We've got a distributor who supplies companies that put together their own inspection and delivery-trial aircraft. They want a long-range 10-inch FPV quadcopter, complete except for the battery and the pilot's radio, about 3,000 a year. Their customers strap on their own load and swap electronics often. It has to lift 4 kg on top of its own weight, battery included, and give short bursts of at least twice its loaded weight for gusts and hard climbs. With only the battery aboard it should cruise for 24 minutes; plan on 450 W. Keep it under 1.2 kg without the battery, and inside 650 x 580 mm with the propellers turning.

What it has to fit: a six-cell 22.2 V, 12 Ah pack with an XT90 connector, a 19 mm micro camera, and boards and a 2.5 W, 5.8 GHz video transmitter on the usual 30.5 mm M3 pattern, with the 20 mm M2 pattern as an option. The motor seats should take the common 16 and 19 mm M3 patterns. The control link is 915 MHz, and the video antenna has an SMA thread. The camera must tilt from level to at least 35 degrees up. It flies outdoors in dry weather up to 35 °C, off grass and gravel. People will crash it, so a damaged corner has to be swapped in the field with hand tools and no soldering.

We're a small drone assembler and we put these together by hand at the bench. We have no way of working carbon-fibre laminate, so don't count on it.

## Design

**What the rotors must do**

The aircraft may weigh 1.2 kg and carries 4 kg. I expect about 1.14 kg empty, so 5.14 kg in the air, or 12.6 N a rotor in hover. For bursts I size each rotor and its arm for 35 N.

With a 254 mm propeller the ideal power is T^1.5/√(2ρA). That gives 127 W a rotor in loaded hover and 588 W at 35 N. At a figure of merit of 0.7 the shaft needs 181 W and 840 W. With a thrust coefficient of 0.14 the speeds are about 8,000 and 13,300 rpm, so the torques are 0.22 and 0.60 N m.

A motor of 900 rpm per volt gives 0.0106 N m per ampere: 0.30 N m at 28 A lasting and 0.64 N m at 60 A for 3 s. Both cases fit without gearing. A faster motor behind a reducer would add gears and bearings at four places to gain torque that I don't need.

**Keeping four discs apart**

The motors stand 332 mm apart across and 268 mm apart lengthwise. That leaves 14 mm between the tips on each side and a swept outline of 586 x 522 mm. I could use the whole 650 x 580 mm, but each arm would grow by 43 mm. With the same section, a 170 mm overhang becoming 213 mm doubles the deflection.

Arms pointing at the centre would meet where the board stack has its screws. I lay them 34° from the transverse axis instead, so that their axes reach the centre line 22 mm ahead of and behind the middle. The stack screws then have free space under the deck.

A one-piece cross would save screws, but one bent corner would scrap it. I use four separate arms, all the same part, two of them turned over. Each is clamped between a 3 mm deck and a 3 mm bottom plate by two M3 screws.

The arm is 7.5 mm aluminium 7075-T6. Its weakest section is at the innermost lightening window, where 8.5 mm of width is left: 35 N × 141.5 mm / 79.7 mm³ = 62 MPa, against a yield of about 500. Stiffness decides the thickness. With a mean I of about 320 mm⁴ the motor lifts 35 × 170³ / (3 × 71,700 × 320) = 2.5 mm. That is 14 N/mm under some 0.14 kg, or about 50 Hz, which the rotors pass at 3,000 rpm, well below hover. Phenolic laminate, at a seventh of the stiffness, would lift 18 mm.

Two 2 mm phenolic braces tie the front and rear arms on each side. Without them, the clamped root alone, with two screws 12.4 mm apart, would hold an arm against a sideways blow.

**A body for the pack, the boards and the nose**

A pack slung underneath would need legs longer than the pack. I put pack and load on top, strapped round a 2 mm top plate (the straps aren't in the model yet), and the aircraft lands on the screw heads of its bottom plate. The ends of the brace screws sit only 0.15 mm higher, far out on the arms, and keep it from tipping. Eight turned standoffs hold the top plate 35 mm above the deck, which leaves 13 mm over the stack's screw ends for leads. In a 2.8 g burst the 4 kg press with about 110 N. If all of it stood over the rear bay, where the window leaves 15 mm of plate, the stress would be 110 × 58 / 8 / 9.8 = 81 MPa. Aluminium 6061-T6 yields at about 276.

Camera plates and the two lips carry neither thrust nor payload, so they are phenolic too, at about half the density of aluminium. All these plates are drilled and routed from sheet, which needs no tooling of its own. In return, inside corners need a radius and the tabs need relieved roots. Two friction screws hold the camera, and two more run in arc slots that end its travel at 0 and 40°.

The speed controller loses about 14 W in loaded hover. Four thermal pads take this into the deck: 14 W × 5.3 mm / (6 W/m K × 644 mm²) = 19 K across the pads. Both boards float on grommets on four M3 screws.

The tail mount holds the battery leads, the 915 MHz dipole and the SMA jack. I mould it in TPU, because 3,000 a year justify a mould and a soft part can clip and give. The video antenna ends 142 mm above the top plate, clear of the pack.

**Motor and propeller**

The motor is an outrunner, 37 mm in diameter. We turn the base, cap, ring and shaft, and buy the wound stator, the magnets and the 685 bearings. The outer bearing rings are pressed in and the shaft slides in the inner ones, so the rotor comes out after one end screw. Thrust goes through that screw into the lower bearing: 35 N against some 70 N, the quarter of its static rating of roughly 280 N that it takes axially. The propellers are moulded in PA6-GF30, two of each hand, and held by M5 locknuts.

**Leads, assembly and repair**

Each motor's three 16 AWG leads run in sleeves along the arm to an MR30 plug near its root. Two 10 AWG leads run from the speed controller over the transmitter and through the tail mount to the XT90, which hangs behind the tail. The flight controller's sockets have 3, 4, 5 and 8 poles, so no plug fits the wrong one.

The frame goes together first: press nuts, stack screws, arms, bottom plate, standoffs, lips and braces. Then come the motors, boards, receiver, transmitter and tail, and after them the camera cage and top plate. Propellers go on last. To swap a corner, one takes out two root screws and two brace screws with the same 2 mm key and parts the plug.

**Against the brief**

- 4 kg payload: missed with the present motor plugs, otherwise to be tested. Hover needs 0.22 of 0.30 N m, and the arms and top plate have margin, but the motor plugs run just over their lasting rating.
- Twice the loaded weight: missed, at 1.7 times. Twice the weight takes about 41 A a motor, or 33 A rms in a plug rated at 30 A peak, and draws about 116 A through an XT90 rated at 90 A. So the flight controller limits the pack to 90 A, and all four motors cannot have their peak current at once. At 22.2 V and 80% efficiency that is 1,600 W at the shafts, which gives about 85 N. On a nearly empty pack, at 3.3 V a cell, the 116 A become about 130 A. May the pack's connector be one rated for 150 A instead, with the limit set to match?
- 24 minutes: 450 W × 0.4 h = 180 Wh of the pack's 266 Wh. The 450 W is to be tested in flight.
- 1.2 kg: to be weighed. The modelled parts add up to 1,060 g. Some 65 g of leads and 15 g of components on the boards bring that to 1,140 g, which is the figure I list. That leaves about 60 g for the larger motor plugs, the fuse, the straps and landing feet.
- 650 x 580 mm: met, 586 x 522 mm.
- Camera tilt of 35°: met, 40°.
- 915 MHz and SMA: met, by receiver, dipole and jack.
- Pack, camera, board and motor patterns: met, with an XT90, 19 mm between the camera plates, 30.5 and 20 mm holes in the deck and slots for both motor circles. The bottom plate's window alone would half cover the 20 mm M2 holes under the board stack, so four 4.4 mm holes at its edges let those screws and their key through.
- 35 °C: I estimate that the speed controller rises by 45 K at the motors' lasting rating. To be tested.
- Field repair: met as drawn, by four screws, one key and a plug, with no soldering.
- Grass and gravel: not shown. Grass over 43 mm reaches the blades, and gravel can burr the screws it lands on, which a corner swap must undo. It needs landing feet.
- Swapping electronics: flight controller, transmitter and camera unplug, but the speed controller's 14 leads are soldered. May that stay, or must they get plugs?

These weak spots stay open:

- The MR30 plug is rated at 15 A lasting and 30 A peak. It sees about 17 A rms in loaded hover and 60 × √(2/3) = 49 A at the peak. To keep the corner pluggable without losing a motor in flight, it must become an MR60, rated at 30 A lasting and 60 A peak. That needs more room at the arm's root, and its place and the run of the leads there have still to be worked out. Full throttle is for seconds only, and the plug's temperature must be measured.
- Thrust passes through the rubber preload ring round the shaft's lower end, so the rotor rises slightly at full power. To be measured; if the collar leaves the upper bearing, a spring washer preloaded above 35 N must replace the ring.
- The blade roots need a fatigue sum for thrust and spin, then a spin test under load.
- The dipole's wires pass about 12 mm below the rear discs. One bent up in a crash would reach the blades, so the dipole needs a place from which a bent wire can't reach them.
- The motor windings are open, so this is a dry-weather aircraft.
- There is no fuse, switch or propeller guard: the pilot disarms by radio and pulls the XT90. The hand at that plug is between the rear propellers, so the drives stay locked after power-up and each disarming until someone presses the safety button. It sits on the left edge of the flight controller, midway between the front and rear discs and about 67 mm from both, and is reached from the side under the pack. No place on the body is farther out of their way, so the flight controller unlocks the drives only 10 s after the press, when the hand is out again. Customers swap boards often, and another flight controller may lack all this: the instructions must allow only one with the same button, lock and delay, and with the 90 A limit. The red lead needs a fuse against short circuits, its place to be found and its rating to be worked out so that no burst blows it in flight.

The larger motor plugs, the fuse, the straps, the landing feet and the dipole's new place are not in the model that follows yet. Its release waits for all of them, and for the buyer's answers.

design.py (build123d, millimetres) builds the pieces and their assembly, and ends with product, the parts list, where each made piece names the folder of its shop programs. Its other words: bodies: what moves as one, the first standing still; joins: how the copies of a body hold; joints: a tree, each at 0 in the pose drawn; holds_by: the pair that keeps a setting, or hand, or load; stops: copies that meet at the end of a range; cables: drawn only; order: each copy with the way it comes from, and how far; show: about six seconds of the product at work; carries: the load of its use; yearly: how many are made in a year; spec: the ratings, loads, sizes and flows of such a product; drives: what moves each axis; tools: tool points with their payload; balances: it walks, flies, swims or balances; tolerances: datums, sizes and fits that matter, by piece. Part 1 of 2:

FILE: design.py
"""Long-range 10-inch FPV quadcopter. The nose points to -y, so +x is the aircraft's left."""

import math

from build123d import *


# ---------------------------------------------------------------- frame
ARM_MATERIAL = "aluminium 7075-T6"
PLATE_MATERIAL = "aluminium 6061-T6"  # deck, bottom plate and top plate, which carry thrust and payload
GUARD_MATERIAL = "phenolic laminate"
MOTOR_X, MOTOR_Y = 166, 134
ARM_ANGLE = 34  # from the transverse axis
BUTTON_D, BUTTON_H = 5.7, 1.65  # ISO 7380 M3 head
BOTTOM_T, ARM_T, DECK_T, TOP_T, BRACE_T = 3, 7.5, 3, 2, 2
CAGE_T, FRONT_LIP_T, REAR_LIP_T, PAD_T = 2.5, 2.5, 1.5, 2
BAY_H = 35
Z_BOTTOM = BUTTON_H
Z_ARM = Z_BOTTOM + BOTTOM_T
Z_DECK = Z_ARM + ARM_T
Z_BAY = Z_DECK + DECK_T
Z_TOP = Z_BAY + BAY_H
M3_CLEAR, M2_CLEAR, M2_WASHER_T = 3.2, 2.2, 0.3
PRESS_NUT_HOLE, PRESS_NUT_D, PRESS_NUT_H = 4.2, 5.56, 1.5  # M3 broaching nut, KF2 pattern
FRONT_POST, MID_POST, REAR_POST = (15.5, -90), (9.6, 36), (10.5, 94)
CLAMP_SCREW = (21, 31)
BRACE_SCREWS = [(-54, -9.5), (-61.5, -9.5)]  # along and across the arm, from the motor
STACK_PITCH, SMALL_STACK_PITCH = 30.5, 20  # standard board patterns, M3 and M2
MOTOR_CIRCLE, SMALL_MOTOR_CIRCLE = 19, 16  # the standard motor patterns 19 x 19 and 16 x 16: four M3 on these circles
MOTOR_SQUARE = 19  # the pads' slots run out to a square of this side
ARM_WINDOWS, ARM_WINDOW_W, ARM_RIB, ARM_WINDOW_US = 4, 7.5, 3, (-144, -22)  # lighten the arm, under the sleeves
POST_D, POST_WAIST, POST_GRIP, POST_THREAD, POST_DRILL = 6, 5, 7, 8, 10

# ---------------------------------------------------------------- camera cage
CAMERA_W = 19  # standard micro camera
CAMERA_Y, CAMERA_Z, CAMERA_TILT, CAMERA_MOST = -85, 10.6, 22, 40
CAMERA_LOCK = 6  # from the pivot up to the screw that runs in the arc slot
TAB_L, TAB_PLAY, TAB_RELIEF = 6, 0.2, 1.1
TOP_TAB_Y, DECK_TAB_YS = -88, (-95, -67)

# ---------------------------------------------------------------- motor, heights from the arm
MOTOR_D, MOTOR_H = 37, 31
FOOT_T, FOOT_W, FOOT_D, FOOT_CORE_D = 4.5, 6.4, 31, 17
STATOR_D, STATOR_BORE, STATOR_H, STATOR_Z, SLOTS = 31, 14, 15, 8, 12
YOKE_D, TOOTH_W, SHOE_T, SLOT_GAP = 18, 2.4, 1.1, 1.8
AIR_GAP, POLES, MAGNET_ARC, GLUE_GAP = 0.25, 14, 18, 0.03  # the magnets cover 70% of the pole pitch
BEARING_ID, BEARING_OD, BEARING_W = 5, 11, 5  # 685 ball bearing
BEARING_ZS, TUBE_BORE, SHOULDER_D = (2.5, 19), 9.6, 15.4
BEARING_PRESS, JOURNAL_SLIDE = 0.01, 0.01  # only the outer rings are pressed; the shaft slides into both inner rings
TUBE_TOP = BEARING_ZS[1] + BEARING_W
RING_Z, RING_H = 6, 19.5
RING_WALL = 1.5  # carries the warm magnets' flux below the steel's knee
RING_ID = MOTOR_D - 2 * RING_WALL
RING_TOP = RING_Z + RING_H
MAGNET_TOP = STATOR_Z + STATOR_H
SPIGOT_ID, RING_PRESS = 32.2, 0.065  # the cap's spigot, which the magnets stop against
FINGER_H, FINGER_PLAY, NOTCH_ARC = 2, 0.1, MAGNET_ARC + 0.4  # fingers under the spigot space the magnets
CAP_SEAT_Z, CAP_BORE, CAP_HUB_D, CAP_PRESS = 26.5, 6, 12, 0.03
VENTS, VENT_R0, VENT_R1, SPOKE_W, VENT_CORNER = 6, 7.4, 16, 2.2, 1.6
GRIP_GROOVE_W, GRIP_GROOVE_H = 1, 0.3
SHIM_T, PRELOAD_RING_H, WASHER_T = 0.5, 0.8, 0.5  # the shim is picked to squeeze the O-ring by a fifth
SHAFT_Z = BEARING_ZS[0] - SHIM_T - PRELOAD_RING_H
SHAFT_D, COLLAR_D, SHAFT_TOP, THREAD_Z = 5, 6.9, 45.5, 36.5
SEAT_TOP = MOTOR_H - 0.5
END_THREAD, END_DRILL, TIP_BORE, TIP_BORE_H = 7, 9, 2, 6

# ---------------------------------------------------------------- propeller
PROP_D, BLADES, HUB_D, HUB_H, HUB_BORE, HUB_DRAFT = 254, 3, 19.5, 7.5, 5.1, 1.5
HUB_POCKETS, HUB_POCKET_D, HUB_POCKET_R, HUB_POCKET_H = 6, 3.6, 6, 5.3
EDGE_LAND = 0.6
# radius, leading edge and trailing edge across the blade, their heights, thickness: 5 inches of pitch
BLADE = [(7, 5.6, -5.6, 4.8, 1.8, 3.2), (18, 10, -9, 6.7, 0.9, 3.1), (29, 11.6, -11, 7.7, 0.5, 2.9),
         (40, 11.4, -11.8, 7.9, 0.5, 2.6), (51, 10.6, -11.6, 7.6, 0.5, 2.3), (62, 9.6, -10.8, 7.1, 0.8, 2.1),
         (73, 8.7, -9.8, 6.5, 1.3, 1.9), (84, 7.8, -8.7, 5.9, 1.8, 1.7), (95, 6.9, -7.7, 5.4, 2.2, 1.5),
         (106, 6, -6.6, 4.9, 2.5, 1.4), (117, 5.2, -5.6, 4.6, 2.7, 1.3), (128, 4.4, -4.6, 4.3, 2.9, 1.2)]
AEROFOIL = [(0, 0), (0.08, 0.55), (0.3, 1), (0.55, 0.86), (0.8, 0.45), (1, 0)]  # part of the chord, part of the thickness
# name, side, end, 1 for anticlockwise from above, angle of a blade
ROTORS = [("front right", -1, -1, 1, 93), ("front left", 1, -1, -1, 93), ("rear left", 1, 1, 1, 27), ("rear right", -1, 1, -1, 148)]

# ---------------------------------------------------------------- electrics
BOARD_T, BOARD_HOLE, BOARD_CORNER = 1.6, 4, 3
ESC_W, ESC_FRONT, ESC_REAR, FC_W = 46, -21, 23, 38
GROMMET_D, GROMMET_LOW, GROMMET_HIGH, GROMMET_SQUEEZE = 6.2, 3.8, 2.6, 0.5
GROMMET_H = GROMMET_LOW + BOARD_T + GROMMET_HIGH
Z_GROMMET = Z_BAY + PRESS_NUT_H
Z_ESC = Z_GROMMET + GROMMET_LOW
Z_FC = Z_ESC + GROMMET_H
PHASE_PAD_X, PHASE_PAD_YS = 21, (2.9, 8.7, 14.5)
BATTERY_PAD, BATTERY_HOLE, BATTERY_LEAD_D = (3.2, 20.1), 3.4, 5.5  # 10 AWG
FET_OUT, COOLER_L, COOLER_W = 15.3, 23, 7  # the ring of MOSFETs, and the four thermal pads under it
XT_W, XT_H, XT_L, XT_PITCH, XT_PIN, XT_SHEATH_L, XT_Y = 21, 10.2, 21, 11, 4.5, 10, 166  # Amass XT90H on its lead behind the tail
SOCKET_H, SOCKET_PITCH, SOCKET_INSET, SOCKET_PROUD = 2.9, 1, 0.7, 2  # JST-SH: its mouth from the edge, its plug from the mouth
HARNESS_SOCKET_X, CAMERA_SOCKET_X, REAR_SOCKET_X = -3.5, 6.5, 7  # on the flight controller
SAFETY_L, SAFETY_W, SAFETY_H, PLUNGER_D, PLUNGER_L, PLUNGER_Z = 4, 7, 7, 3.5, 6, 4  # push button on the flight controller's left edge
CAN_D, CAN_L, CAN_Y, CAN_LEGS = 10, 20, 26, 5
VTX_W, VTX_H, VTX_Y, VTX_SPACER, FIN_H = 36, 10, 68, 3, 3
MMCX_X, MMCX_Y, MMCX_D, MMCX_H = -9, 2, 3.6, 4.5  # upright MMCX jack, and its right-angle plug over the fins
FERRULE_Z, FERRULE_D, FERRULE_L = VTX_H + 2.5, 2.8, 8  # that plug's crimp points aft
RX_W, RX_L, RX_H, RX_Y, TAPE_T = 10, 16.5, 3, 95.5, 1
Z_CAN = Z_BAY + 0.7 * TAPE_T + CAN_D / 2  # bedded in foam tape
PHASE_D, PHASE_PITCH, SLEEVE_WALL = 2.9, 2.95, 0.4  # 16 AWG
PHASE_Z = SLEEVE_WALL + PHASE_PITCH / 2
SLEEVES = {"motor": (-45, -19), "arm": (-146, -46)}  # along the arm, from the motor
PLUG_U, PLUG_RISE, PLUG_W, PLUG_H, PLUG_PITCH = -147.5, 13, 11.8, 5.2, 3.5  # Amass MR30
PLUG_CAP_L, PLUG_CAP_TAPER, PLUG_L, PLUG_NOSE_L, SOCKET_L = 5, 4, 8, 6, 4.5

# ---------------------------------------------------------------- tail, from the foot of the rear standoffs
TAIL_W, TAIL_L, TAIL_H, TAIL_WALL, TAIL_SLEEVE_D, TAIL_BORE = 30.6, 24, 34.8, 2.2, 9.6, 5.8
TAIL_EDGE = 3
TAIL_PROUD, TAIL_DRAFT, TAIL_GRIP = 0.3, 0.6, 0.2
COLLAR_Z, COLLAR_YS, COLLAR_WALL, COLLAR_SLIT, COLLAR_FREE = 7.5, (12.5, TAIL_L), 2, 2.5, 7  # slit collar that grips the battery leads
TIE_W, TIE_T, TIE_HEAD, TIE_HEAD_H = 2.5, 1, 4.4, 3.4  # standard cable tie
DIPOLE_Y, DIPOLE_Z, DIPOLE_HUB_D, DIPOLE_HUB_L, DIPOLE_SPAN, DIPOLE_DROOP = 12, 18.6, 3.6, 36, 142, 5
DIPOLE_STUB_D, DIPOLE_BAR_H, DIPOLE_TIE_X = 2.6, 3, 2.7  # the hub is tied to a bar, on both sides of its feed stub
SMA_Y, SMA_Z, SMA_D, SMA_HOLE, SMA_AF, SMA_L = 30, 26.5, 6.35, 6.5, 8, 8  # SMA, 1/4-36
FLANGE_L, FLANGE_W, FLANGE_T, FLANGE_PITCH, ELBOW_D, ELBOW_H = 16, 6.6, 1.6, 12.2, 5, 6.5  # standard two-hole SMA flange
SHELF_T, SHELF_END, GUSSET_X = 4, SMA_Y + 7, 9.4
ANTENNA_Z, ANTENNA_L = 2.8, 150

UP = (Align.CENTER, Align.CENTER, Align.MIN)
DOWN = (Align.CENTER, Align.CENTER, Align.MAX)


# ================================================================ helpers
def rounded(corners):
    """A polygon of (x, y, corner radius)."""
    if sum(a[0] * b[1] - a[1] * b[0] for a, b in zip(corners, corners[1:] + corners[:1])) < 0:
        corners = corners[::-1]
    points, bends = [Vector(x, y) for x, y, _ in corners], []
    for k, (p, (_, _, radius)) in enumerate(zip(points, corners)):
        back, on = (points[k - 1] - p).normalized(), (points[(k + 1) % len(points)] - p).normalized()
        leg = radius / math.tan(math.acos(max(-1, back.dot(on))) / 2)
        bends.append((p + back * leg, p + on * leg, -back))
    edges = []
    for k, (start, end, way) in enumerate(bends):
        if (start - bends[k - 1][1]).length > 1e-6:
            assert (start - bends[k - 1][1]).dot(way) > 0, f"no room for the radius at {corners[k]}"
            edges.append(Edge.make_line(bends[k - 1][1], start))
        if (end - start).length > 1e-6:
            edges.append(Edge.make_tangent_arc(start, way, end))
    return Face(Wire(edges))


def both_sides(half):
    """The corners of one side, and their mirror images in x."""
    return half + [(-x, y, r) for x, y, r in reversed(half) if x]


def both_ends(half):
    """The corners of one end, and their mirror images in y."""
    return half + [(x, -y, r) for x, y, r in reversed(half) if y]


def pair(x, y):
    return [(-x, y), (x, y)]


def four(x, y, about=0):
    return pair(x, about - y) + pair(x, about + y)


def turned(x, y, degrees):
    c, s = math.cos(math.radians(degrees)), math.sin(math.radians(degrees))
    return x * c - y * s, x * s + y * c


def on_arm(x, y):
    """A point of the frame, along and across the rear left arm."""
    return turned(x - MOTOR_X, y - MOTOR_Y, -ARM_ANGLE)


def off_arm(u, v):
    """A point of the rear left arm, in the frame."""
    x, y = turned(u, v, ARM_ANGLE)
    return MOTOR_X + x, MOTOR_Y + y


def lathe_section(points):
    """A half section of (radius, z), to be revolved about z."""
    with BuildSketch(Plane.XZ) as sketch:
        add(rounded([(r, z, 0) for r, z in points]))
    return sketch.sketch


def hexagon(across_flats, z=0):
    with BuildSketch(Plane.XY.offset(z)) as sketch:
        RegularPolygon(across_flats / 2, 6, major_radius=False)
    return sketch.sketch


def tab_slots(ys):
    """Slots for the tabs of both camera plates, with round ends that the tabs' corners enter."""
    corner = math.sqrt((CAGE_T + TAB_PLAY) ** 2 - CAGE_T ** 2)
    with BuildSketch() as sketch:
        with Locations([p for y in ys for p in pair((CAMERA_W + CAGE_T) / 2, y)]):
            SlotCenterToCenter(round(TAB_L + TAB_PLAY - corner, 1), CAGE_T + TAB_PLAY, rotation=90)
    return sketch.sketch


POSTS = pair(*FRONT_POST) + four(*MID_POST) + pair(*REAR_POST)
STACK_SCREWS = four(STACK_PITCH / 2, STACK_PITCH / 2)
VTX_SCREWS = four(STACK_PITCH / 2, STACK_PITCH / 2, VTX_Y)
MOTOR_SCREWS = four(*turned(MOTOR_CIRCLE / 2, 0, 45))
FLANGE_SCREWS = pair(FLANGE_PITCH / 2, 0)
CAMERA_SCREWS = [(side, z) for side in (-1, 1) for z in (0, CAMERA_LOCK)]


# ================================================================ frame
def make_arm():
    """x runs outward from the motor's axis. Turned over, it serves the other hand."""
    pad = [(20.5, 6, 16), (13.4, 8.8, 2), (12.2, 12.8, 2.8), (7, 12.8, 4), (0, 8.4, 4), (-7, 12.8, 4), (-12.6, 12.8, 3), (-13.8, 7.5, 3), (-19, 6, 12)]
    root = [(-166, 8.3, 10), (*on_arm(13.5, 41.3), 3), (*on_arm(6, 41), 4), (*on_arm(0.1, 33), 2), (*on_arm(0.1, 22), 2),
            (*on_arm(17.5, 22), 4), (-166, -8.5, 0)]
    lug = [(-74, -7, 8), (-65, -13.8, 3), (-50.5, -13.8, 3), (-47, -6.5, 3)]
    slot_in, slot_out = SMALL_MOTOR_CIRCLE / 2, MOTOR_SQUARE / math.sqrt(2)
    window_pitch = (ARM_WINDOW_US[1] - ARM_WINDOW_US[0] + ARM_RIB) / ARM_WINDOWS
    with BuildPart() as arm:
        with BuildSketch():
            add(rounded([(28.3, 0, 2)] + pad + root + lug + [(u, -v, r) for u, v, r in reversed(pad)]))
            add(rounded([(14, -5, 1.6), (24, 0, 1.6), (14, 5, 1.6)]), mode=Mode.SUBTRACT)
            Circle(4, mode=Mode.SUBTRACT)  # clears the shaft's end screw
            with PolarLocations((slot_in + slot_out) / 2, 4, 45):
                SlotCenterToCenter(slot_out - slot_in, M3_CLEAR, mode=Mode.SUBTRACT)
            with Locations((sum(ARM_WINDOW_US) / 2, 0)):
                with GridLocations(window_pitch, 0, ARM_WINDOWS, 1):
                    RectangleRounded(window_pitch - ARM_RIB, ARM_WINDOW_W, 2.5, mode=Mode.SUBTRACT)
        extrude(amount=ARM_T)
        with Locations(on_arm(*MID_POST), on_arm(*CLAMP_SCREW), *BRACE_SCREWS):
            Hole(M3_CLEAR / 2)
    return arm.part


def make_deck():
    wing = [(16.5, 44, 4), (17, 38.5, 3), (26.5, 36, 4), (26.5, 27, 4), (21.5, 22, 4)]  # its waist lies under the boards
    nose = [(7.5, -100, 2), (10.5, -103, 2), (16, -98.5, 6), (19.8, -91, 6), (19.8, -85, 6), (16.5, -76, 10)]
    tail = [(19.2, 49, 4), (19.2, 87, 4), (15.3, 91, 3), (15.3, 105, 4)]
    with BuildPart() as deck:
        with BuildSketch():
            add(rounded(both_sides(nose + [(x, -y, r) for x, y, r in wing] + wing[::-1] + tail)))
            add(tab_slots(DECK_TAB_YS), mode=Mode.SUBTRACT)
            for y, length, width in ((CAMERA_Y + 2, 22, 11), (-56, 24, 13), (0, 20, 14), (VTX_Y, 36, 14)):  # lightening windows
                with Locations((0, y)):
                    RectangleRounded(width, length, 5, mode=Mode.SUBTRACT)
        extrude(amount=DECK_T)
        with Locations(POSTS + VTX_SCREWS):
            Hole(M3_CLEAR / 2)
        with Locations(STACK_SCREWS + four(*CLAMP_SCREW)):
            Hole(PRESS_NUT_HOLE / 2)
        with Locations([p for y in (0, VTX_Y) for p in four(SMALL_STACK_PITCH / 2, SMALL_STACK_PITCH / 2, y)]):
            Hole(M2_CLEAR / 2)
    return deck.part


def make_bottom_plate():
    end = [(21.5, 22, 4), (26, 27.5, 4), (26, 35, 4), (14, 41.3, 4), (5, 41.3, 3)]
    half = [(0, -37, 4)] + [(x, -y, r) for x, y, r in reversed(end)] + end + [(0, 37, 4)]
    with BuildPart() as plate:
        with BuildSketch():
            add(rounded(both_sides(half)))
            RectangleRounded(19, 44, 6, mode=Mode.SUBTRACT)
        extrude(amount=BOTTOM_T)
        with Locations(four(*MID_POST) + four(*CLAMP_SCREW)):
            Hole(M3_CLEAR / 2)
        with Locations(STACK_SCREWS):  # a key reaches the stack screws
            Hole(3)
        with Locations(four(SMALL_STACK_PITCH / 2, SMALL_STACK_PITCH / 2)):  # M2 screws of the small pattern pass with their heads
            Hole(2.2)
    return plate.part


def make_top_plate():
    half = [(4.5, -90.5, 6), (9.3, -95, 3), (10, -100.5, 1.5), (15, -98, 4), (20, -93, 3), (20, -86.5, 4), (15.7, -78, 8), (15.7, -50, 8),
            (17.5, -42, 5), (17.5, -35, 4), (14.3, -30, 4), (14.3, 24, 6), (16, 30, 6), (16, 40, 8), (12, 64, 20), (12, 80, 8),
            (14.8, 88, 5), (14.8, 99.5, 3), (6.3, 99.5, 2), (5.8, 92, 3)]
    with BuildPart() as plate:
        with BuildSketch():
            add(rounded(both_sides(half)))
            add(rounded(both_sides([(0, -82, 2), (4.3, -78, 2), (4.3, -53, 2), (0, -48.5, 2)])), mode=Mode.SUBTRACT)
            add(rounded(both_sides([(0, 40, 2), (8, 44.5, 1.5), (4, 69, 2), (0, 73, 2)])), mode=Mode.SUBTRACT)
            add(tab_slots([TOP_TAB_Y]), mode=Mode.SUBTRACT)
        extrude(amount=TOP_T)
        with Locations(POSTS):
            Hole(M3_CLEAR / 2)
        with Locations((0, 84)):  # takes an SMA jack, 1/4-36
            Hole(SMA_HOLE / 2)
        with Locations(pair(6.6, 84)):
            Hole(M2_CLEAR / 2)
    return plate.part


def make_brace():
    """The left brace in the frame's x and y; turned end for end, it is the right one."""
    with BuildPart() as brace:
        with BuildSketch():
            add(rounded(both_ends([(123.5, 33, 40), (132.3, 101, 3), (127, 104, 2), (114.8, 96, 3)])))
            for end in (1, -1):
                add(rounded([(123, end * 68, 1.1), (125.7, end * 68, 1.1), (127.8, end * 89, 1.6), (123, end * 85.5, 1.6)]), mode=Mode.SUBTRACT)
        extrude(amount=BRACE_T)
        with Locations([(x, end * y) for x, y in (off_arm(*p) for p in BRACE_SCREWS) for end in (1, -1)]):
            Hole(PRESS_NUT_HOLE / 2)
    return brace.part


def make_camera_plate():
    """x is the frame's y, and y the height over the deck."""
    def tab(at, root, tip):
        under, half, r = root - math.copysign(1.4, tip - root), TAB_L / 2, TAB_RELIEF
        side = [(half + 2 * r + 0.1, root, 0), (half + 2 * r + 0.1, under, r), (half, under, r), (half, tip, 0.5)]
        return [(at - x, y, c) for x, y, c in side] + [(at + x, y, c) for x, y, c in reversed(side)]

    foot = [c for y in DECK_TAB_YS for c in tab(y, 0, 0.2 - DECK_T)]
    with BuildPart() as plate:
        with BuildSketch():
            add(rounded([(-102, 0, 1)] + foot + [(-60, 0, 1), (-60, 8, 3), (-65, 12, 4), (-77.5, 16, 4), (-79.5, 22, 6), (-76, 30, 4), (-77, BAY_H, 1)]
                        + tab(TOP_TAB_Y, BAY_H, BAY_H + TOP_T - 0.1)[::-1] + [(-99, BAY_H, 2), (-106, 18, 8)]))
            with Locations((-92, 17), (-88, 24)):  # places for other cameras
                SlotCenterToCenter(4, 2.4, rotation=-CAMERA_TILT, mode=Mode.SUBTRACT)
            SlotArc(Edge.make_circle(CAMERA_LOCK, Plane((CAMERA_Y, CAMERA_Z, 0)), 90 - CAMERA_MOST, 90), M2_CLEAR, mode=Mode.SUBTRACT)
        extrude(amount=CAGE_T)
        with Locations((CAMERA_Y, CAMERA_Z)):
            Hole(M2_CLEAR / 2)
    return plate.part


def make_front_lip():
    with BuildPart() as lip:
        with BuildSketch():
            add(rounded(both_sides([(7.5, -101.3, 2), (10.3, -104.5, 2), (16.5, -98.8, 6), (20.5, -90, 5), (19.5, -84.5, 3), (11, -84, 4), (6, -77, 3)])))
            with Locations((0, -91)):
                SlotOverall(15, 8, mode=Mode.SUBTRACT)
        extrude(amount=FRONT_LIP_T)
        with Locations(pair(*FRONT_POST)):
            Hole(M3_CLEAR / 2)
    return lip.part


def make_rear_lip():
    with BuildPart() as lip:
        extrude(rounded(both_sides([(5, 92, 3), (8, 89, 2), (15.3, 89, 3), (15.3, 100, 3), (9, 107, 3)])), REAR_LIP_T)
        with Locations(pair(*REAR_POST)):
            Hole(M3_CLEAR / 2)
    return lip.part


def standoff_profile():
    end, waist = POST_D / 2, POST_WAIST / 2
    half = [(end - 0.3, 0), (end, 0.3), (end, POST_GRIP), (waist, POST_GRIP + 1.2)]
    return half + [(r, BAY_H - z) for r, z in reversed(half)]


def make_standoff():
    with BuildPart() as post:  # both ends are knurled, and drawn smooth
        revolve(lathe_section([(0, 0), *standoff_profile(), (0, BAY_H)]), Axis.Z)
        for face in (Plane.XY.offset(BAY_H), -Plane.XY):
            with Locations(face):
                CounterBoreHole(1.25, 1.5, POST_THREAD, POST_DRILL)
    return post.part


def make_battery_pad():
    half = [(0, -21, 1), (13.5, -33, 1), (13.5, 25, 6), (15.8, 32, 6), (15.8, 40, 6), (11.8, 66, 1.5), (7, 66, 1.5), (9.6, 44, 2), (0, 38.5, 2)]
    holes = [[(1.5, 36), (1.5, 19), (8, 27)], [(10.4, 24.5), (10.4, 4.5), (2.4, 14.8)], [(1.5, 10.8), (1.5, -1.5), (9.6, 0.4)],
             [(10.6, -2.6), (1.5, -4.7), (1.5, -12.8)], [(10.4, -7.2), (10.4, -26), (1.8, -17)]]
    with BuildPart() as pad:
        with BuildSketch():
            add(rounded(both_sides(half)))
            for side in (1, -1):
                for hole in holes:
                    add(rounded([(side * x, y, 0.6) for x, y in hole]), mode=Mode.SUBTRACT)
        extrude(amount=PAD_T)
        with Locations(pair(*MID_POST)):
            Hole(3.1)
    return pad.part


def tail_window():
    """The room between the sleeves: for the leads and the receiver, and above them for the dipole's feed stub and ties."""
    under_bar = DIPOLE_Z - DIPOLE_HUB_D / 2 - DIPOLE_BAR_H - TIE_T
    with BuildPart() as window:
        for width, low, high, depth in ((2 * REAR_POST[0] - TAIL_SLEEVE_D - 0.1, 0, under_bar + 0.5, COLLAR_YS[0]),
                                        (2 * DIPOLE_TIE_X + TIE_W + 1.5, under_bar - 1, DIPOLE_Z, DIPOLE_Y - DIPOLE_HUB_D / 2)):
            with BuildSketch(-Plane.XZ):
                with Locations((0, -(low + high) / 2)):
                    Rectangle(width, high - low)
            extrude(amount=depth, taper=3)
    return window.part


def lead_slot(more):
    """Both battery leads side by side, and `more` all round."""
    with BuildSketch() as slot:
        SlotCenterToCenter(BATTERY_LEAD_D, BATTERY_LEAD_D + 2 * more)
    return slot.sketch


def make_tail_mount():
    """Slides over the rear standoffs; grips the battery leads and carries the dipole and the antenna jack. It leaves the mould along y."""
    wall, shell, roof = TAIL_WALL, TAIL_H - 2 * TAIL_PROUD, TAIL_H - TAIL_PROUD - TAIL_WALL
    bar_z = DIPOLE_Z - (DIPOLE_HUB_D + DIPOLE_BAR_H) / 2
    with BuildPart() as mount:
        with BuildSketch(-Plane.XZ):  # cheeks and roof
            add(rounded(both_sides([(TAIL_W / 2, -TAIL_PROUD, 0.6), (TAIL_W / 2, -TAIL_PROUD - shell, TAIL_EDGE)])))
        extrude(amount=TAIL_L, taper=TAIL_DRAFT)
        with BuildSketch(Plane.XZ.offset(-TAIL_L)):
            RectangleRounded(TAIL_W - 2 * wall, 2 * roof, 1)
        extrude(amount=TAIL_L + 1, taper=TAIL_DRAFT, mode=Mode.SUBTRACT)
        with BuildSketch(-Plane.XZ):  # collar of the battery leads
            with Locations((0, -COLLAR_Z)):
                add(lead_slot(COLLAR_WALL))
        extrude(amount=COLLAR_YS[1], taper=TAIL_DRAFT)
        for z, height, depth in ((COLLAR_Z, wall, COLLAR_YS[1] - COLLAR_FREE), (bar_z, DIPOLE_BAR_H, DIPOLE_Y + DIPOLE_HUB_D / 2)):  # its webs, and the dipole's bar
            with BuildSketch(-Plane.XZ):
                with Locations((0, -z)):
                    Rectangle(TAIL_W - wall, height)
            extrude(amount=depth, taper=TAIL_DRAFT)
        with BuildSketch(Plane.XZ.offset(-COLLAR_YS[1])):
            with Locations((0, COLLAR_Z)):
                add(lead_slot(0))
                Rectangle(COLLAR_SLIT, COLLAR_Z, align=(Align.CENTER, Align.MAX))
        extrude(amount=COLLAR_YS[1] + 1, taper=TAIL_DRAFT, mode=Mode.SUBTRACT)
        add(tail_window(), mode=Mode.SUBTRACT)
        with BuildSketch(Plane.XZ.offset(-TAIL_L)):  # shelf of the antenna jack
            with Locations((0, SMA_Z - SHELF_T / 2)):
                Rectangle(TAIL_W - wall - 1, SHELF_T)
        extrude(amount=TAIL_L, taper=-TAIL_DRAFT)
        with BuildSketch(Plane.XY.offset(SMA_Z)):
            add(rounded(both_sides([(TAIL_W / 2 - 1, TAIL_L, 0), (GUSSET_X + wall / 2 + 0.6, SHELF_END, 1.5)])))
        extrude(amount=-SHELF_T)
        with BuildSketch(Plane.XZ.offset(-TAIL_L)):  # two walls tie the shelf to the roof
            with Locations(pair(GUSSET_X, (SMA_Z + roof) / 2)):
                Rectangle(wall, roof - SMA_Z + 1)
        extrude(amount=TAIL_L, taper=-TAIL_DRAFT)
        for x, _ in pair(GUSSET_X, 0):  # and run on past the jack as gussets
            with BuildSketch(Plane.YZ.offset(x)):
                add(rounded([(TAIL_L, SMA_Z, 0), (SHELF_END - 1, SMA_Z, 0), (SHELF_END - 1, SMA_Z + 1.5, 0), (TAIL_L, roof + 1, 0)]))
            extrude(amount=wall / 2, both=True)
        with Locations(pair(REAR_POST[0], 0)):
            Cylinder(TAIL_SLEEVE_D / 2, TAIL_H, align=UP)
            Hole(TAIL_BORE / 2)
        with BuildSketch(Plane.XY.offset(SMA_Z)):  # the flange's pocket keys the jack
            with Locations((0, SMA_Y)):
                SlotOverall(FLANGE_L, FLANGE_W)
        extrude(amount=-FLANGE_T, mode=Mode.SUBTRACT)
        with Locations((0, SMA_Y)):
            Hole((ELBOW_D + TAIL_GRIP) / 2)
            with Locations(FLANGE_SCREWS):
                Hole(M2_CLEAR / 2)
        with BuildSketch(Plane.YZ):  # clips of the dipole
            with Locations((DIPOLE_Y, DIPOLE_Z)):
                Circle((DIPOLE_HUB_D - 2 * TAIL_GRIP) / 2)
                throat, mouth = DIPOLE_HUB_D / 2 - 0.5, TAIL_L - DIPOLE_Y + 1
                Polygon((0, -throat), (1.5, -throat), (mouth, -throat - 1.5), (mouth, throat + 1.5), (1.5, throat), (0, throat), align=None)
        extrude(amount=TAIL_W, both=True, mode=Mode.SUBTRACT)
    return mount.part


# ================================================================ motor
def base_profile():
    """The turned outside of the base, from the foot up."""
    tube = STATOR_BORE / 2 - GLUE_GAP / 2
    return [(FOOT_D / 2 + 0.2, 0), (FOOT_D / 2 + 0.2, FOOT_T), (SHOULDER_D / 2, FOOT_T), (SHOULDER_D / 2, STATOR_Z), (tube, STATOR_Z),
            (tube, TUBE_TOP - 0.3), (tube - 0.3, TUBE_TOP)]


def base_foot():
    """Four legs on the diagonals; the leads leave between two of them."""
    with BuildSketch() as foot:
        for angle in (45, -45):
            SlotOverall(FOOT_D, FOOT_W, rotation=angle)
        Circle(FOOT_CORE_D / 2)
        fillet([v for v in foot.vertices() if abs(math.hypot(v.X, v.Y) - FOOT_CORE_D / 2) < 0.01], 3.2)
    return foot.sketch


def make_motor_base():
    seat, low, high = (BEARING_OD - BEARING_PRESS) / 2, BEARING_ZS[0] + BEARING_W, BEARING_ZS[1]
    bore = [(seat + 0.3, TUBE_TOP), (seat, TUBE_TOP - 0.3), (seat, high), (TUBE_BORE / 2, high), (TUBE_BORE / 2, low), (seat, low), (seat, 0.3), (seat + 0.3, 0)]
    with BuildPart() as base:
        revolve(lathe_section(base_profile() + bore), Axis.Z)
        extrude(base_foot(), TUBE_TOP, mode=Mode.INTERSECT)
        with Locations(MOTOR_SCREWS):
            Hole(1.5)
    return base.part


def make_stator_core():
    with BuildPart() as core:
        with BuildSketch():
            Circle(STATOR_D / 2)
            Circle(STATOR_D / 2 - SHOE_T, mode=Mode.SUBTRACT)
            with PolarLocations(STATOR_D / 2, SLOTS, 180 / SLOTS):
                Rectangle(4 * SHOE_T, SLOT_GAP, mode=Mode.SUBTRACT)
            with PolarLocations(0, SLOTS):
                Rectangle(STATOR_D / 2 - SHOE_T / 2, TOOTH_W, align=(Align.MIN, Align.CENTER))
            Circle(YOKE_D / 2)
            Circle(STATOR_BORE / 2, mode=Mode.SUBTRACT)
        extrude(amount=STATOR_H)
    return core.part


def make_stator_winding():
    """Twelve coils, thicker toward the rim, on the ring that connects them."""
    layers = [(9.3, 1.5, 1.15), (10.8, 1.5, 1.55), (12.3, 1.5, 1.95)]  # radius, length and depth of the turns, drawn solid
    with BuildPart() as coil:
        for radius, length, depth in layers:
            with BuildSketch(Plane.YZ.offset(radius)):
                with Locations((0, STATOR_H / 2)):
                    RectangleRounded(TOOTH_W + 2 * depth, STATOR_H + 2 * depth + 0.5, depth + 0.5)
                    Rectangle(TOOTH_W, STATOR_H, mode=Mode.SUBTRACT)
            extrude(amount=length)
    with BuildPart() as winding:
        revolve(lathe_section([(8.6, -2), (10.4, -2), (10.4, -0.6), (8.6, -0.6)]), Axis.Z)
        with PolarLocations(0, SLOTS):
            add(coil.part)
    return winding.part


def make_magnet():
    """Magnetised through its thickness: half of them have north inside, half south."""
    inner, outer = STATOR_D / 2 + AIR_GAP, RING_ID / 2 - GLUE_GAP
    with BuildPart() as magnet:
        revolve(lathe_section([(inner, 0), (outer, 0), (outer, STATOR_H), (inner, STATOR_H)]), Axis.Z, MAGNET_ARC)
    return magnet.part


def make_rotor_ring():
    outer, inner = MOTOR_D / 2, RING_ID / 2
    with BuildPart() as ring:
        revolve(lathe_section([(inner, 0), (outer - 0.4, 0), (outer, 0.4), (outer, RING_H), (inner + 0.3, RING_H), (inner, RING_H - 0.3)]), Axis.Z)
    return ring.part


def cap_top():
    """The upper side of the cap, from the propeller's seat out to the rim."""
    return [(CAP_HUB_D / 2, MOTOR_H), (CAP_HUB_D / 2 + 1, MOTOR_H - 1.2), (MOTOR_D / 2 - 1.2, RING_TOP + 2.1), (MOTOR_D / 2, RING_TOP + 0.9)]


def cap_underside():
    """The lower side of the cap, from the fingers in to the collar's seat."""
    return [(SPIGOT_ID / 2, MAGNET_TOP - FINGER_H), (SPIGOT_ID / 2, RING_TOP + 0.3), (CAP_HUB_D / 2, CAP_SEAT_Z)]


def cap_rim():
    """The outside of the cap, from the fingers up to the rim; the fingers lead the spigot into the ring."""
    finger, spigot, foot = (RING_ID - FINGER_PLAY) / 2, (RING_ID + RING_PRESS) / 2, MAGNET_TOP - FINGER_H
    return [(finger - 0.3, foot), (finger, foot + 0.3), (finger, MAGNET_TOP + 0.1), (spigot, MAGNET_TOP + 0.4), (spigot, RING_TOP), (MOTOR_D / 2, RING_TOP)]


def cap_notch():
    """The place of one magnet between two fingers, about +x."""
    inside, outside = (turned(r, 0, NOTCH_ARC / 2) for r in (SPIGOT_ID / 2 - 3, RING_ID / 2 + 3))
    return [(outside[0], -outside[1]), outside, inside, (inside[0], -inside[1])]


def cap_vent():
    """One window between two spokes, about +x."""
    with BuildSketch() as vent:
        Circle(VENT_R1)
        Circle(VENT_R0, mode=Mode.SUBTRACT)
        apex, (x, y) = SPOKE_W / 2 / math.sin(math.pi / VENTS), turned(MOTOR_D, 0, 180 / VENTS)
        Polygon((apex, 0), (apex + x, -y), (apex + x, y), align=None, mode=Mode.INTERSECT)
        fillet(vent.vertices().filter_by(lambda v: abs(v.Y) > 0.1), VENT_CORNER)
    return vent.sketch


def make_rotor_cap():
    bore = CAP_BORE / 2
    with BuildPart() as cap:
        revolve(lathe_section([(bore, MOTOR_H), *cap_top(), *cap_rim()[::-1], *cap_underside(), (bore, CAP_SEAT_Z)]), Axis.Z)
        with BuildSketch(Plane.XY.offset(MAGNET_TOP)):
            with PolarLocations(0, POLES):
                Polygon(*cap_notch(), align=None)
        extrude(amount=-FINGER_H, mode=Mode.SUBTRACT)
        with BuildSketch():
            with PolarLocations(0, VENTS):
                add(cap_vent())
        extrude(amount=MOTOR_H, mode=Mode.SUBTRACT)
        with BuildSketch(Plane.XY.offset(MOTOR_H)):  # grooves that bite into the propeller's hub
            with PolarLocations(0, VENTS // 2):
                Rectangle(2 * VENT_R0, GRIP_GROOVE_W)
        extrude(amount=-GRIP_GROOVE_H, mode=Mode.SUBTRACT)
    return cap.part


def shaft_profile():
    """From the lower end up: the journal of both bearings, collar, the cap's seat, M5 x 0.8 for the propeller."""
    journal, seat, stud = (BEARING_ID - JOURNAL_SLIDE) / 2, (CAP_BORE + CAP_PRESS) / 2, SHAFT_D / 2
    return [(journal - 0.3, SHAFT_Z), (journal, SHAFT_Z + 0.3), (journal, TUBE_TOP), (COLLAR_D / 2, TUBE_TOP), (COLLAR_D / 2, CAP_SEAT_Z),
            (seat, CAP_SEAT_Z), (seat, SEAT_TOP - 0.4), (seat - 0.3, SEAT_TOP), (stud, SEAT_TOP), (stud, SHAFT_TOP - 0.5), (stud - 0.5, SHAFT_TOP)]


def make_motor_shaft():
    with BuildPart() as shaft:
        revolve(lathe_section([(0, SHAFT_Z), *shaft_profile(), (0, SHAFT_TOP)]), Axis.Z)
        with Locations(-Plane.XY.offset(SHAFT_Z)):
            CounterBoreHole(1.25, 1.5, END_THREAD, END_DRILL)
        with Locations((0, 0, SHAFT_TOP)):
            Hole(TIP_BORE / 2, TIP_BORE_H)
    return shaft.part


def make_ring(bore, outside, height):
    """Washers, shims, spacers and bearing rings."""
    with BuildPart() as ring:
        Cylinder(outside / 2, height, align=UP)
        Hole(bore / 2)
    return ring.part


def make_preload_ring():
    """An O-ring of 5 x 1, squeezed between the washer and the shim."""
    with BuildPart() as ring:
        Torus(SHAFT_D / 2 + 0.5, 0.5)
    return ring.part


# ================================================================ propeller
def blade_sides(radius, lead, trail, lead_z, trail_z, thick):
    """The points of the back and of the face, from the leading edge on; both edges end square to the chord."""
    nose, chord = Vector(radius, lead, lead_z), Vector(0, trail - lead, trail_z - lead_z)
    land = Vector(0, chord.Z, -chord.Y).normalized() * EDGE_LAND / 2
    return [[nose + chord * c + (land + Vector(0, 0, share * t * (thick - EDGE_LAND))) * sign for c, t in AEROFOIL] for sign, share in ((1, 0.9), (-1, 0.1))]


def blade_section(*row):
    (back, face), steps = blade_sides(*row), [c for c, _ in AEROFOIL]
    return Wire([Edge.make_spline(back, parameters=steps), Edge.make_line(back[-1], face[-1]),
                 Edge.make_spline(face, parameters=steps), Edge.make_line(face[0], back[0])])


def make_propeller(hand=1):
    """hand 1 turns anticlockwise from above, -1 clockwise. The bore takes an M5 shaft."""
    tip, lean = PROP_D / 2, HUB_H / 2 * math.tan(math.radians(HUB_DRAFT))
    with BuildPart() as blade:
        add(Solid.make_loft([blade_section(*row) for row in BLADE]))
        with BuildSketch(Plane.XY.offset(-HUB_H)):  # the raked tip
            with BuildLine():
                Polyline((tip - 9, 6), (tip - 9, 15), (0, 15), (0, -15), (tip - 1.2, -15), (tip - 0.2, -5))
                ThreePointArc((tip - 0.2, -5), (tip - 2.4, 2), (tip - 9, 6))
            make_face()
        extrude(amount=3 * HUB_H, mode=Mode.INTERSECT)
    with BuildPart() as propeller:
        revolve(lathe_section([(0, 0), (HUB_D / 2 - lean, 0), (HUB_D / 2, HUB_H / 2), (HUB_D / 2 - lean, HUB_H), (0, HUB_H)]), Axis.Z)
        with PolarLocations(0, BLADES):
            add(blade.part)
        with PolarLocations(HUB_POCKET_R, HUB_POCKETS, 180 / HUB_POCKETS):
            Cone(HUB_POCKET_D / 2, HUB_POCKET_D / 2 - 0.15, HUB_POCKET_H, align=UP, mode=Mode.SUBTRACT)
        Hole(HUB_BORE / 2)
        if hand < 0:
            mirror(about=Plane.XZ, mode=Mode.REPLACE)
    return propeller.part


def make_propeller_ccw():
    return make_propeller(1)


def make_propeller_cw():
    return make_propeller(-1)


# ================================================================ boards
def make_board(width, front, rear, lead_holes=()):
    with BuildPart() as board:
        with BuildSketch():
            with Locations((0, (front + rear) / 2)):
                RectangleRounded(width, rear - front, BOARD_CORNER)
        extrude(amount=BOARD_T)
        with Locations(STACK_SCREWS):
            Hole(BOARD_HOLE / 2)
        for place in lead_holes:
            with Locations(place):
                Hole(BATTERY_HOLE / 2)
    return board.part


def make_speed_controller():
    return make_board(ESC_W, ESC_FRONT, ESC_REAR, pair(*BATTERY_PAD))


def make_flight_controller():
    return make_board(FC_W, -FC_W / 2, FC_W / 2)


# ================================================================ bought parts
def make_button_screw(length):
    with BuildPart() as screw:
        with BuildSketch(Plane.XZ):
            with BuildLine():
                Polyline((1.25, BUTTON_H), (0, BUTTON_H), (0, -length), (1.15, -length), (1.5, 0.35 - length), (1.5, 0), (BUTTON_D / 2, 0), (BUTTON_D / 2, 0.25))
                RadiusArc((BUTTON_D / 2, 0.25), (1.25, BUTTON_H), -3.2)
            make_face()
        revolve(axis=Axis.Z)
        extrude(hexagon(2, BUTTON_H), -1.1, mode=Mode.SUBTRACT)
    return screw.part


def make_m2_screw(length):
    with BuildPart() as screw:
        Cylinder(1.9, 2, align=UP)
        Cylinder(1, length, align=DOWN)
        extrude(hexagon(1.5, 2), -1.1, mode=Mode.SUBTRACT)
    return screw.part


def make_press_nut():
    """Its knurled shank broaches grooves in the plate."""
    with BuildPart() as nut:
        Cylinder(PRESS_NUT_HOLE / 2 + 0.04, PRESS_NUT_H, align=DOWN)
        with PolarLocations(PRESS_NUT_HOLE / 2 + 0.1, 16):
            Box(0.25, 0.25, PRESS_NUT_H, rotation=(0, 0, 45), align=DOWN, mode=Mode.SUBTRACT)
        Cylinder(PRESS_NUT_D / 2, PRESS_NUT_H, align=UP)
        Hole(1.5)
    return nut.part


def make_nut(thread, across_flats, hex_h, height=0, flange=0):
    """A hexagon nut; higher than its hexagon, it has a nylon insert."""
    with BuildPart() as nut:
        extrude(hexagon(across_flats), hex_h)
        if height:
            top = across_flats / 2 - 0.2
            revolve(lathe_section([(0, hex_h), (top, hex_h), (top, height - 0.5), (top - 0.5, height), (0, height)]), Axis.Z)
        if flange:
            revolve(lathe_section([(0, 0), (flange / 2, 0), (flange / 2, 0.7), (across_flats / 2 - 0.2, 1.6), (0, 1.6)]), Axis.Z)
        Hole(thread / 2)
    return nut.part


def make_grommet():
    with BuildPart() as grommet:
        Cylinder(GROMMET_D / 2, GROMMET_H, align=UP)
        chamfer(grommet.edges().filter_by(GeomType.CIRCLE), 0.5)
        with Locations((0, 0, GROMMET_LOW)):
            add(make_ring(BOARD_HOLE, 2 * GROMMET_D, BOARD_T), mode=Mode.SUBTRACT)
        Hole(1.5)
    return grommet.part


def make_camera():
    """Looks to -y; the pivots lie on x."""
    with BuildPart() as camera:
        with BuildSketch(Plane.XZ.offset(-3)):
            RectangleRounded(CAMERA_W, CAMERA_W, 2)
        extrude(amount=8)
        with BuildSketch(Plane.XZ.offset(5)):  # lens holder and its ribs
            Circle(7.4)
            with GridLocations(0, 3.4, 1, 3):
                Rectangle(CAMERA_W - 1.6, 1.4)
        extrude(amount=3.5)
        with Locations(Plane.XZ):
            add(make_lens_barrel())
        with Locations((0, 3, 5.5)):  # JST socket with the plug of its own lead
            Box(6, 3.5, SOCKET_H, align=(Align.CENTER, Align.MIN, Align.CENTER))
        with Locations([Plane((side * CAMERA_W / 2, 0, z), z_dir=(side, 0, 0)) for side, z in CAMERA_SCREWS]):
            Hole(1, 4.5)
    return camera.part


def make_lens_barrel():
    with BuildPart() as barrel:
        revolve(lathe_section([(0, 8), (6, 8), (6, 13), (6.8, 14), (6.8, 17.5), (6.3, 18), (5, 18), (4.2, 17.2), (4.2, 16.4), (0, 16.4)]), Axis.Z)
    return barrel.part


def make_lens():
    with BuildPart() as lens:
        with BuildSketch(Plane.XZ):
            with BuildLine():
                Polyline((0, 17.9), (0, 16.4), (4.2, 16.4), (4.2, 17))
                RadiusArc((4.2, 17), (0, 17.9), -10.3)
            make_face()
        revolve(axis=Axis.Z)
    return lens.part


def make_capacitor():
    """The can lies along y; its legs dip under the battery pads and turn up into their holes."""
    reach, dip = BATTERY_PAD[1] - CAN_Y, Z_ESC - 0.3 - Z_CAN
    with BuildPart() as capacitor:
        with BuildLine(Plane.YZ.offset(CAN_LEGS / 2)) as leg:
            FilletPolyline((0.5, 0), (-0.8, 0), (-2.4, dip), (reach, dip), (reach, dip + BOARD_T + 0.3), radius=0.6)
        with BuildSketch(Plane.XZ.offset(-0.5)):
            with Locations((CAN_LEGS / 2, 0)):
                Circle(0.3)
        sweep(path=leg.line)
        mirror(about=Plane.YZ)
        with BuildSketch():
            add(rounded([(0, 0, 0), (CAN_D / 2, 0, 0.6), (CAN_D / 2, CAN_L, 0.6), (0, CAN_L, 0)]))
        revolve(axis=Axis.Y)
    return capacitor.part


def make_video_transmitter():
    with BuildPart() as unit:
        with BuildSketch():
            RectangleRounded(VTX_W, VTX_W, 2.5)
        extrude(amount=VTX_H)
        with Locations((0, 0, VTX_H)):  # heat sink
            with GridLocations(3, 0, 9, 1):
                Box(1.8, VTX_W, FIN_H, align=DOWN, mode=Mode.SUBTRACT)
        with Locations((-REAR_SOCKET_X - 2, -VTX_W / 2, 4)):  # JST socket
            Box(5 * SOCKET_PITCH + 0.6, 3, 1.4, mode=Mode.SUBTRACT)
        with Locations((MMCX_X, MMCX_Y, VTX_H - FIN_H)):  # MMCX jack with the pigtail's plug in it
            Cylinder(MMCX_D / 2, FIN_H + MMCX_H, align=UP)
        with Locations(Plane((MMCX_X, MMCX_Y, FERRULE_Z), z_dir=(0, 1, 0))):
            Cylinder(FERRULE_D / 2, FERRULE_L, align=UP)
        with Locations(-Plane.XY):
            with Locations(STACK_SCREWS):
                Hole(1.5, 5.5)
    return unit.part


def make_receiver():
    with BuildPart() as unit:
        Box(RX_W, RX_L, RX_H, align=UP)
        fillet(unit.edges().filter_by(Axis.Y), 0.8)
    return unit.part


def make_tape():
    with BuildPart() as tape:
        Box(RX_W - 1, RX_L - 2, TAPE_T, align=UP)
    return tape.part


def make_thermal_pad():
    """Drawn as pressed between the deck and the board; the MOSFETs sink into it."""
    with BuildPart() as pad:
        Box(COOLER_W, COOLER_L, Z_ESC - Z_BAY, align=UP)
    return pad.part


def xt_outline(more=0):
    """Amass XT90: two cut corners key it."""
    w, h, cut = XT_W / 2 + more, XT_H / 2 + more, 3
    return rounded([(w, -h, 0.4), (w, h, 0.4), (cut - w, h, 0.4), (-w, h - cut, 0.4), (-w, cut - h, 0.4), (cut - w, -h, 0.4)])


def make_battery_plug():
    """A sheath covers its solder cups toward -y; its pins look to +y."""
    with BuildPart() as plug:
        with BuildSketch(Plane.XZ):
            add(xt_outline())
        extrude(amount=-XT_L)
        with BuildSketch(Plane.XZ.offset(-XT_L)):
            add(xt_outline(-0.9))
        extrude(amount=XT_L / 2, mode=Mode.SUBTRACT)
        with BuildSketch(Plane.XZ):
            RectangleRounded(XT_W - 1, XT_H - 1, 3)
            with Locations(pair(XT_PITCH / 2, 0)):
                Circle(BATTERY_LEAD_D / 2 + 0.3, mode=Mode.SUBTRACT)
        extrude(amount=XT_SHEATH_L)
        with BuildSketch(Plane.XZ):
            with Locations(pair(XT_PITCH / 2, 0)):
                Circle(XT_PIN / 2)
        extrude(amount=1 - XT_L)
    return plug.part


def make_tie(width, height, corner):
    """A cable tie drawn tight round a section of this size and cut off at its head, which lies toward +x."""
    with BuildPart() as tie:
        with BuildSketch():
            RectangleRounded(width + 2 * TIE_T, height + 2 * TIE_T, corner + TIE_T)
            RectangleRounded(width, height, corner, mode=Mode.SUBTRACT)
        extrude(amount=TIE_W / 2, both=True)
        with Locations((width / 2 + TIE_T / 2, 0)):
            Box(TIE_HEAD_H, TIE_HEAD, TIE_HEAD, align=(Align.MIN, Align.CENTER, Align.CENTER))
    return tie.part


def make_sleeve(length):
    """Heat-shrink sleeve over three leads, along x, lying on z = 0."""
    with BuildPart() as sleeve:
        with BuildSketch(Plane.YZ):
            with Locations((0, PHASE_Z)):
                RectangleRounded(3 * PHASE_PITCH + 2 * SLEEVE_WALL + 0.4, 2 * PHASE_Z, 1.2)
                RectangleRounded(3 * PHASE_PITCH + 0.4, PHASE_PITCH, 0.8, mode=Mode.SUBTRACT)
        extrude(amount=length)
    return sleeve.part


def plug_section(x, less=0, fluted=False):
    with BuildSketch(Plane.YZ.offset(x)) as sketch:
        RectangleRounded(PLUG_W - 2 * less, PLUG_H - 2 * less, 1.8 - less)
        if fluted:  # between the poles
            with GridLocations(PLUG_PITCH, PLUG_H + 0.6, 2, 2):
                Circle(0.55, mode=Mode.SUBTRACT)
    return sketch.sketch

def plug_pins(x, d):
    with BuildSketch(Plane.YZ.offset(x)) as sketch:
        with GridLocations(PLUG_PITCH, 0, 3, 1):
            Circle(d / 2)
    return sketch.sketch


def make_motor_plug():
    """The shroud opens to +x round three pins."""
    with BuildPart() as plug:
        extrude(plug_section(0, fluted=True), PLUG_L)
        extrude(plug_section(PLUG_L, 0.6), -PLUG_NOSE_L, mode=Mode.SUBTRACT)
        extrude(plug_pins(0, 2), PLUG_L - 1)
    return plug.part


def make_motor_socket():
    with BuildPart() as socket:
        extrude(plug_section(0, fluted=True), SOCKET_L)
        extrude(plug_section(0, 0.6), -PLUG_NOSE_L)
        extrude(plug_pins(0, 2), -PLUG_NOSE_L, mode=Mode.SUBTRACT)
    return socket.part


def make_plug_cap():
    """Covers the solder cups; the leads come in from +x."""
    with BuildPart() as cap:
        extrude(plug_section(0), PLUG_CAP_L, taper=PLUG_CAP_TAPER)
        with BuildSketch(Plane.YZ):
            SlotCenterToCenter(2 * PLUG_PITCH, PHASE_D + 0.2)
        extrude(amount=PLUG_CAP_L, mode=Mode.SUBTRACT)
    return cap.part


def make_harness_plug(poles):
    """JST-SH housing; y = 0 is the socket's mouth, and the wires come from -y."""
    with BuildPart() as plug:
        Box((poles + 1) * SOCKET_PITCH, SOCKET_PROUD, SOCKET_H - 0.1, align=(Align.CENTER, Align.MAX, Align.CENTER))
        Box(poles * SOCKET_PITCH + 0.5, 1.4, 1.3, align=(Align.CENTER, Align.MIN, Align.CENTER))
    return plug.part


def make_safety_button():
    """Right-angle push button; z = 0 is the board, and the plunger looks to +x."""
    with BuildPart() as button:
        Box(SAFETY_L, SAFETY_W, SAFETY_H, align=(Align.MAX, Align.CENTER, Align.MIN))
        with Locations(Plane((0, 0, PLUNGER_Z), z_dir=(1, 0, 0))):
            Cylinder(PLUNGER_D / 2, PLUNGER_L, align=UP)
    return button.part


def make_antenna_jack():
    """SMA jack with a two-hole flange and an elbow; z = 0 is the top of the flange."""
    with BuildPart() as jack:
        with BuildSketch():
            SlotOverall(FLANGE_L, FLANGE_W)
        extrude(amount=-FLANGE_T)
        with Locations(FLANGE_SCREWS):
            Hole(M2_CLEAR / 2)
        Cylinder(SMA_D / 2, SMA_L, align=UP)
        with Locations((0, 0, -FLANGE_T)):
            Cylinder(ELBOW_D / 2, ELBOW_H, align=DOWN)
    return jack.part


def make_antenna_plug():
    with BuildPart() as plug:
        extrude(hexagon(SMA_AF), 6)
        revolve(lathe_section([(0, 6), (3.8, 6), (3.8, 7.5), (2.9, 8.5), (2.9, 10.5), (0, 10.5)]), Axis.Z)
        Cylinder(SMA_D / 2, SMA_L - ANTENNA_Z, align=UP, mode=Mode.SUBTRACT)
    return plug.part


def make_video_antenna():
    top = ANTENNA_L
    with BuildPart() as antenna:
        with BuildSketch(Plane.XZ):
            add(rounded([(0, 10.5, 0), (2.7, 10.5, 0), (2.7, 19, 0), (1.7, 30, 0), (1.7, top - 17.5, 0), (2.7, top - 16, 0), (2.7, top - 13, 0),
                         (5.7, top - 13, 1.8), (5.5, top, 1.8), (0, top, 0)]))
        revolve(axis=Axis.Z)
    return antenna.part


def make_dipole():
    """A hub along x with a feed stub, and two drooping wires with end caps."""
    hub, half = DIPOLE_HUB_L / 2, DIPOLE_SPAN / 2
    with BuildPart() as dipole:
        with BuildLine() as wire:
            TangentArc((hub - 1, 0, 0), (half, 0, -DIPOLE_DROOP), tangent=(1, 0, 0))
        with BuildSketch(Plane.YZ.offset(hub - 1)):
            Circle(0.75)
        sweep(path=wire.line)
        with Locations(Plane(wire.line @ 0.91, z_dir=wire.line % 0.91)):
            Cylinder(1.3, 10.5)
        mirror(about=Plane.YZ)
        Cylinder(DIPOLE_HUB_D / 2, DIPOLE_HUB_L, rotation=(0, 90, 0))
        with Locations(Plane.XZ):
            Cylinder(DIPOLE_STUB_D / 2, 4, align=UP)
    return dipole.part


# ================================================================ places
def arm_place(side, end):
    """At the motor's foot, x outward along the arm."""
    heading = math.degrees(math.atan2(end * math.sin(math.radians(ARM_ANGLE)), side * math.cos(math.radians(ARM_ANGLE))))
    return Pos(side * MOTOR_X, end * MOTOR_Y, Z_DECK) * Rot(0, 0, heading)


FLIP = Rot(180, 0, 0)
ARMS = [arm_place(side, end) for _, side, end, _, _ in ROTORS]
SPINS = [Pos(side * MOTOR_X, end * MOTOR_Y, Z_DECK) * Rot(0, 0, angle) for _, side, end, _, angle in ROTORS]
PLUG_LIFT = (PLUG_H / 2 - PLUG_CAP_L * math.tan(math.radians(PLUG_CAP_TAPER))) * math.cos(math.radians(PLUG_RISE))
PLUGS = [arm * Pos(PLUG_U, 0, PLUG_LIFT) * Rot(0, 0, 180) * Rot(0, -PLUG_RISE, 0) * Pos(PLUG_CAP_L, 0, 0) for arm in ARMS]
BRACE_BOLTS = [(side * x, end * y) for side in (1, -1) for end in (1, -1) for x, y in (off_arm(*p) for p in BRACE_SCREWS)]
CAMERA = Pos(0, CAMERA_Y, Z_BAY + CAMERA_Z) * Rot(-CAMERA_TILT, 0, 0)
PIVOTS = [CAMERA * Pos(0, 0, z) * Rot(0, side * 90, 0) * Pos(0, 0, CAMERA_W / 2 + CAGE_T) for side, z in CAMERA_SCREWS]
Z_ESC_SOCKET, Z_FC_SOCKET = Z_ESC + BOARD_T + SOCKET_H / 2, Z_FC + BOARD_T + SOCKET_H / 2
FC_MOUTH = FC_W / 2 - SOCKET_INSET
MOUTHS = {8: [Pos(0, ESC_FRONT + SOCKET_INSET, Z_ESC_SOCKET), Pos(HARNESS_SOCKET_X, -FC_MOUTH, Z_FC_SOCKET)], 3: [Pos(CAMERA_SOCKET_X, -FC_MOUTH, Z_FC_SOCKET)],
          4: [Pos(REAR_SOCKET_X, FC_MOUTH, Z_FC_SOCKET) * Rot(0, 0, 180)],
          5: [Pos(-REAR_SOCKET_X, FC_MOUTH, Z_FC_SOCKET) * Rot(0, 0, 180), Pos(-REAR_SOCKET_X - 2, VTX_Y - VTX_W / 2, Z_BAY + VTX_SPACER + 4)]}
TAIL = Pos(0, REAR_POST[1], Z_BAY)
SMA = TAIL * Pos(0, SMA_Y, SMA_Z)
XT = Pos(0, XT_Y, XT_H / 2)
MAGNETS = [Pos(0, 0, STATOR_Z) * Rot(0, 0, k * 360 / POLES - MAGNET_ARC / 2) for k in range(POLES)]

if __name__ == "__main__":
    arm, brace, camera_plate, standoff = make_arm(), make_brace(), make_camera_plate(), make_standoff()
    base, core, winding, magnet = make_motor_base(), make_stator_core(), make_stator_winding(), make_magnet()
    ring, cap, shaft, preload = make_rotor_ring(), make_rotor_cap(), make_motor_shaft(), make_preload_ring()
    outer, inner = make_ring(7.4, BEARING_OD, BEARING_W), make_ring(BEARING_ID, 6.9, BEARING_W)
    shim, washer, small_washer = make_ring(SHAFT_D, 7, SHIM_T), make_ring(M3_CLEAR, 7, WASHER_T), make_ring(M2_CLEAR, 5, M2_WASHER_T)
    ccw, cw = make_propeller_ccw(), make_propeller_cw()
    screw = {length: make_button_screw(length) for length in (6, 10, 12, 16, 20, 25)}
    press_nut, stack_nut, prop_nut = make_press_nut(), make_nut(3, 5.5, 2.4, 4), make_nut(SHAFT_D, 8, 4, 5.5, 11.8)
    grommet, spacer, camera_screw = make_grommet(), make_ring(M3_CLEAR, 6, VTX_SPACER), make_m2_screw(6)
    jack_screw, jack_nut, thermal_pad = make_m2_screw(8), make_nut(2, 4, 1.6, 2.2), make_thermal_pad()
    collar_h = BATTERY_LEAD_D + 2 * (COLLAR_WALL - 1.5 * TAIL_GRIP)
    dipole_tie, lead_tie = make_tie(DIPOLE_HUB_D, DIPOLE_HUB_D + DIPOLE_BAR_H - TAIL_GRIP, 0.6), make_tie(BATTERY_LEAD_D + collar_h, collar_h, collar_h / 2 - 0.1)
    sleeve = {name: make_sleeve(b - a) for name, (a, b) in SLEEVES.items()}
    plug, socket, plug_cap, tape = make_motor_plug(), make_motor_socket(), make_plug_cap(), make_tape()
    housing = {poles: make_harness_plug(poles) for poles in MOUTHS}
    assembly = Compound(children=[
        Pos(0, 0, Z_DECK) * make_deck(),  # Deck-1
        *[at * (Pos(0, 0, -ARM_T) if r[1] == r[2] else FLIP) * arm for at, r in zip(ARMS, ROTORS)],  # Arm
        Pos(0, 0, Z_BOTTOM) * make_bottom_plate(),  # Bottom plate-1
        Pos(0, 0, Z_TOP) * make_top_plate(),  # Top plate-1
        Pos(0, 0, Z_TOP + TOP_T) * make_battery_pad(),  # Battery pad-1
        *[Pos(0, 0, Z_ARM - BRACE_T) * Rot(0, 0, turn) * brace for turn in (0, 180)],  # Brace
        *[Pos(x, 0, Z_BAY) * Plane.YZ.location * camera_plate for x in (-CAMERA_W / 2 - CAGE_T, CAMERA_W / 2)],  # Camera plate
        Pos(0, 0, Z_DECK - FRONT_LIP_T) * make_front_lip(),  # Front lip-1
        Pos(0, 0, Z_DECK - REAR_LIP_T) * make_rear_lip(),  # Rear lip-1
        *[Pos(x, y, Z_BAY) * standoff for x, y in POSTS],  # Standoff
        TAIL * make_tail_mount(),  # Tail mount-1
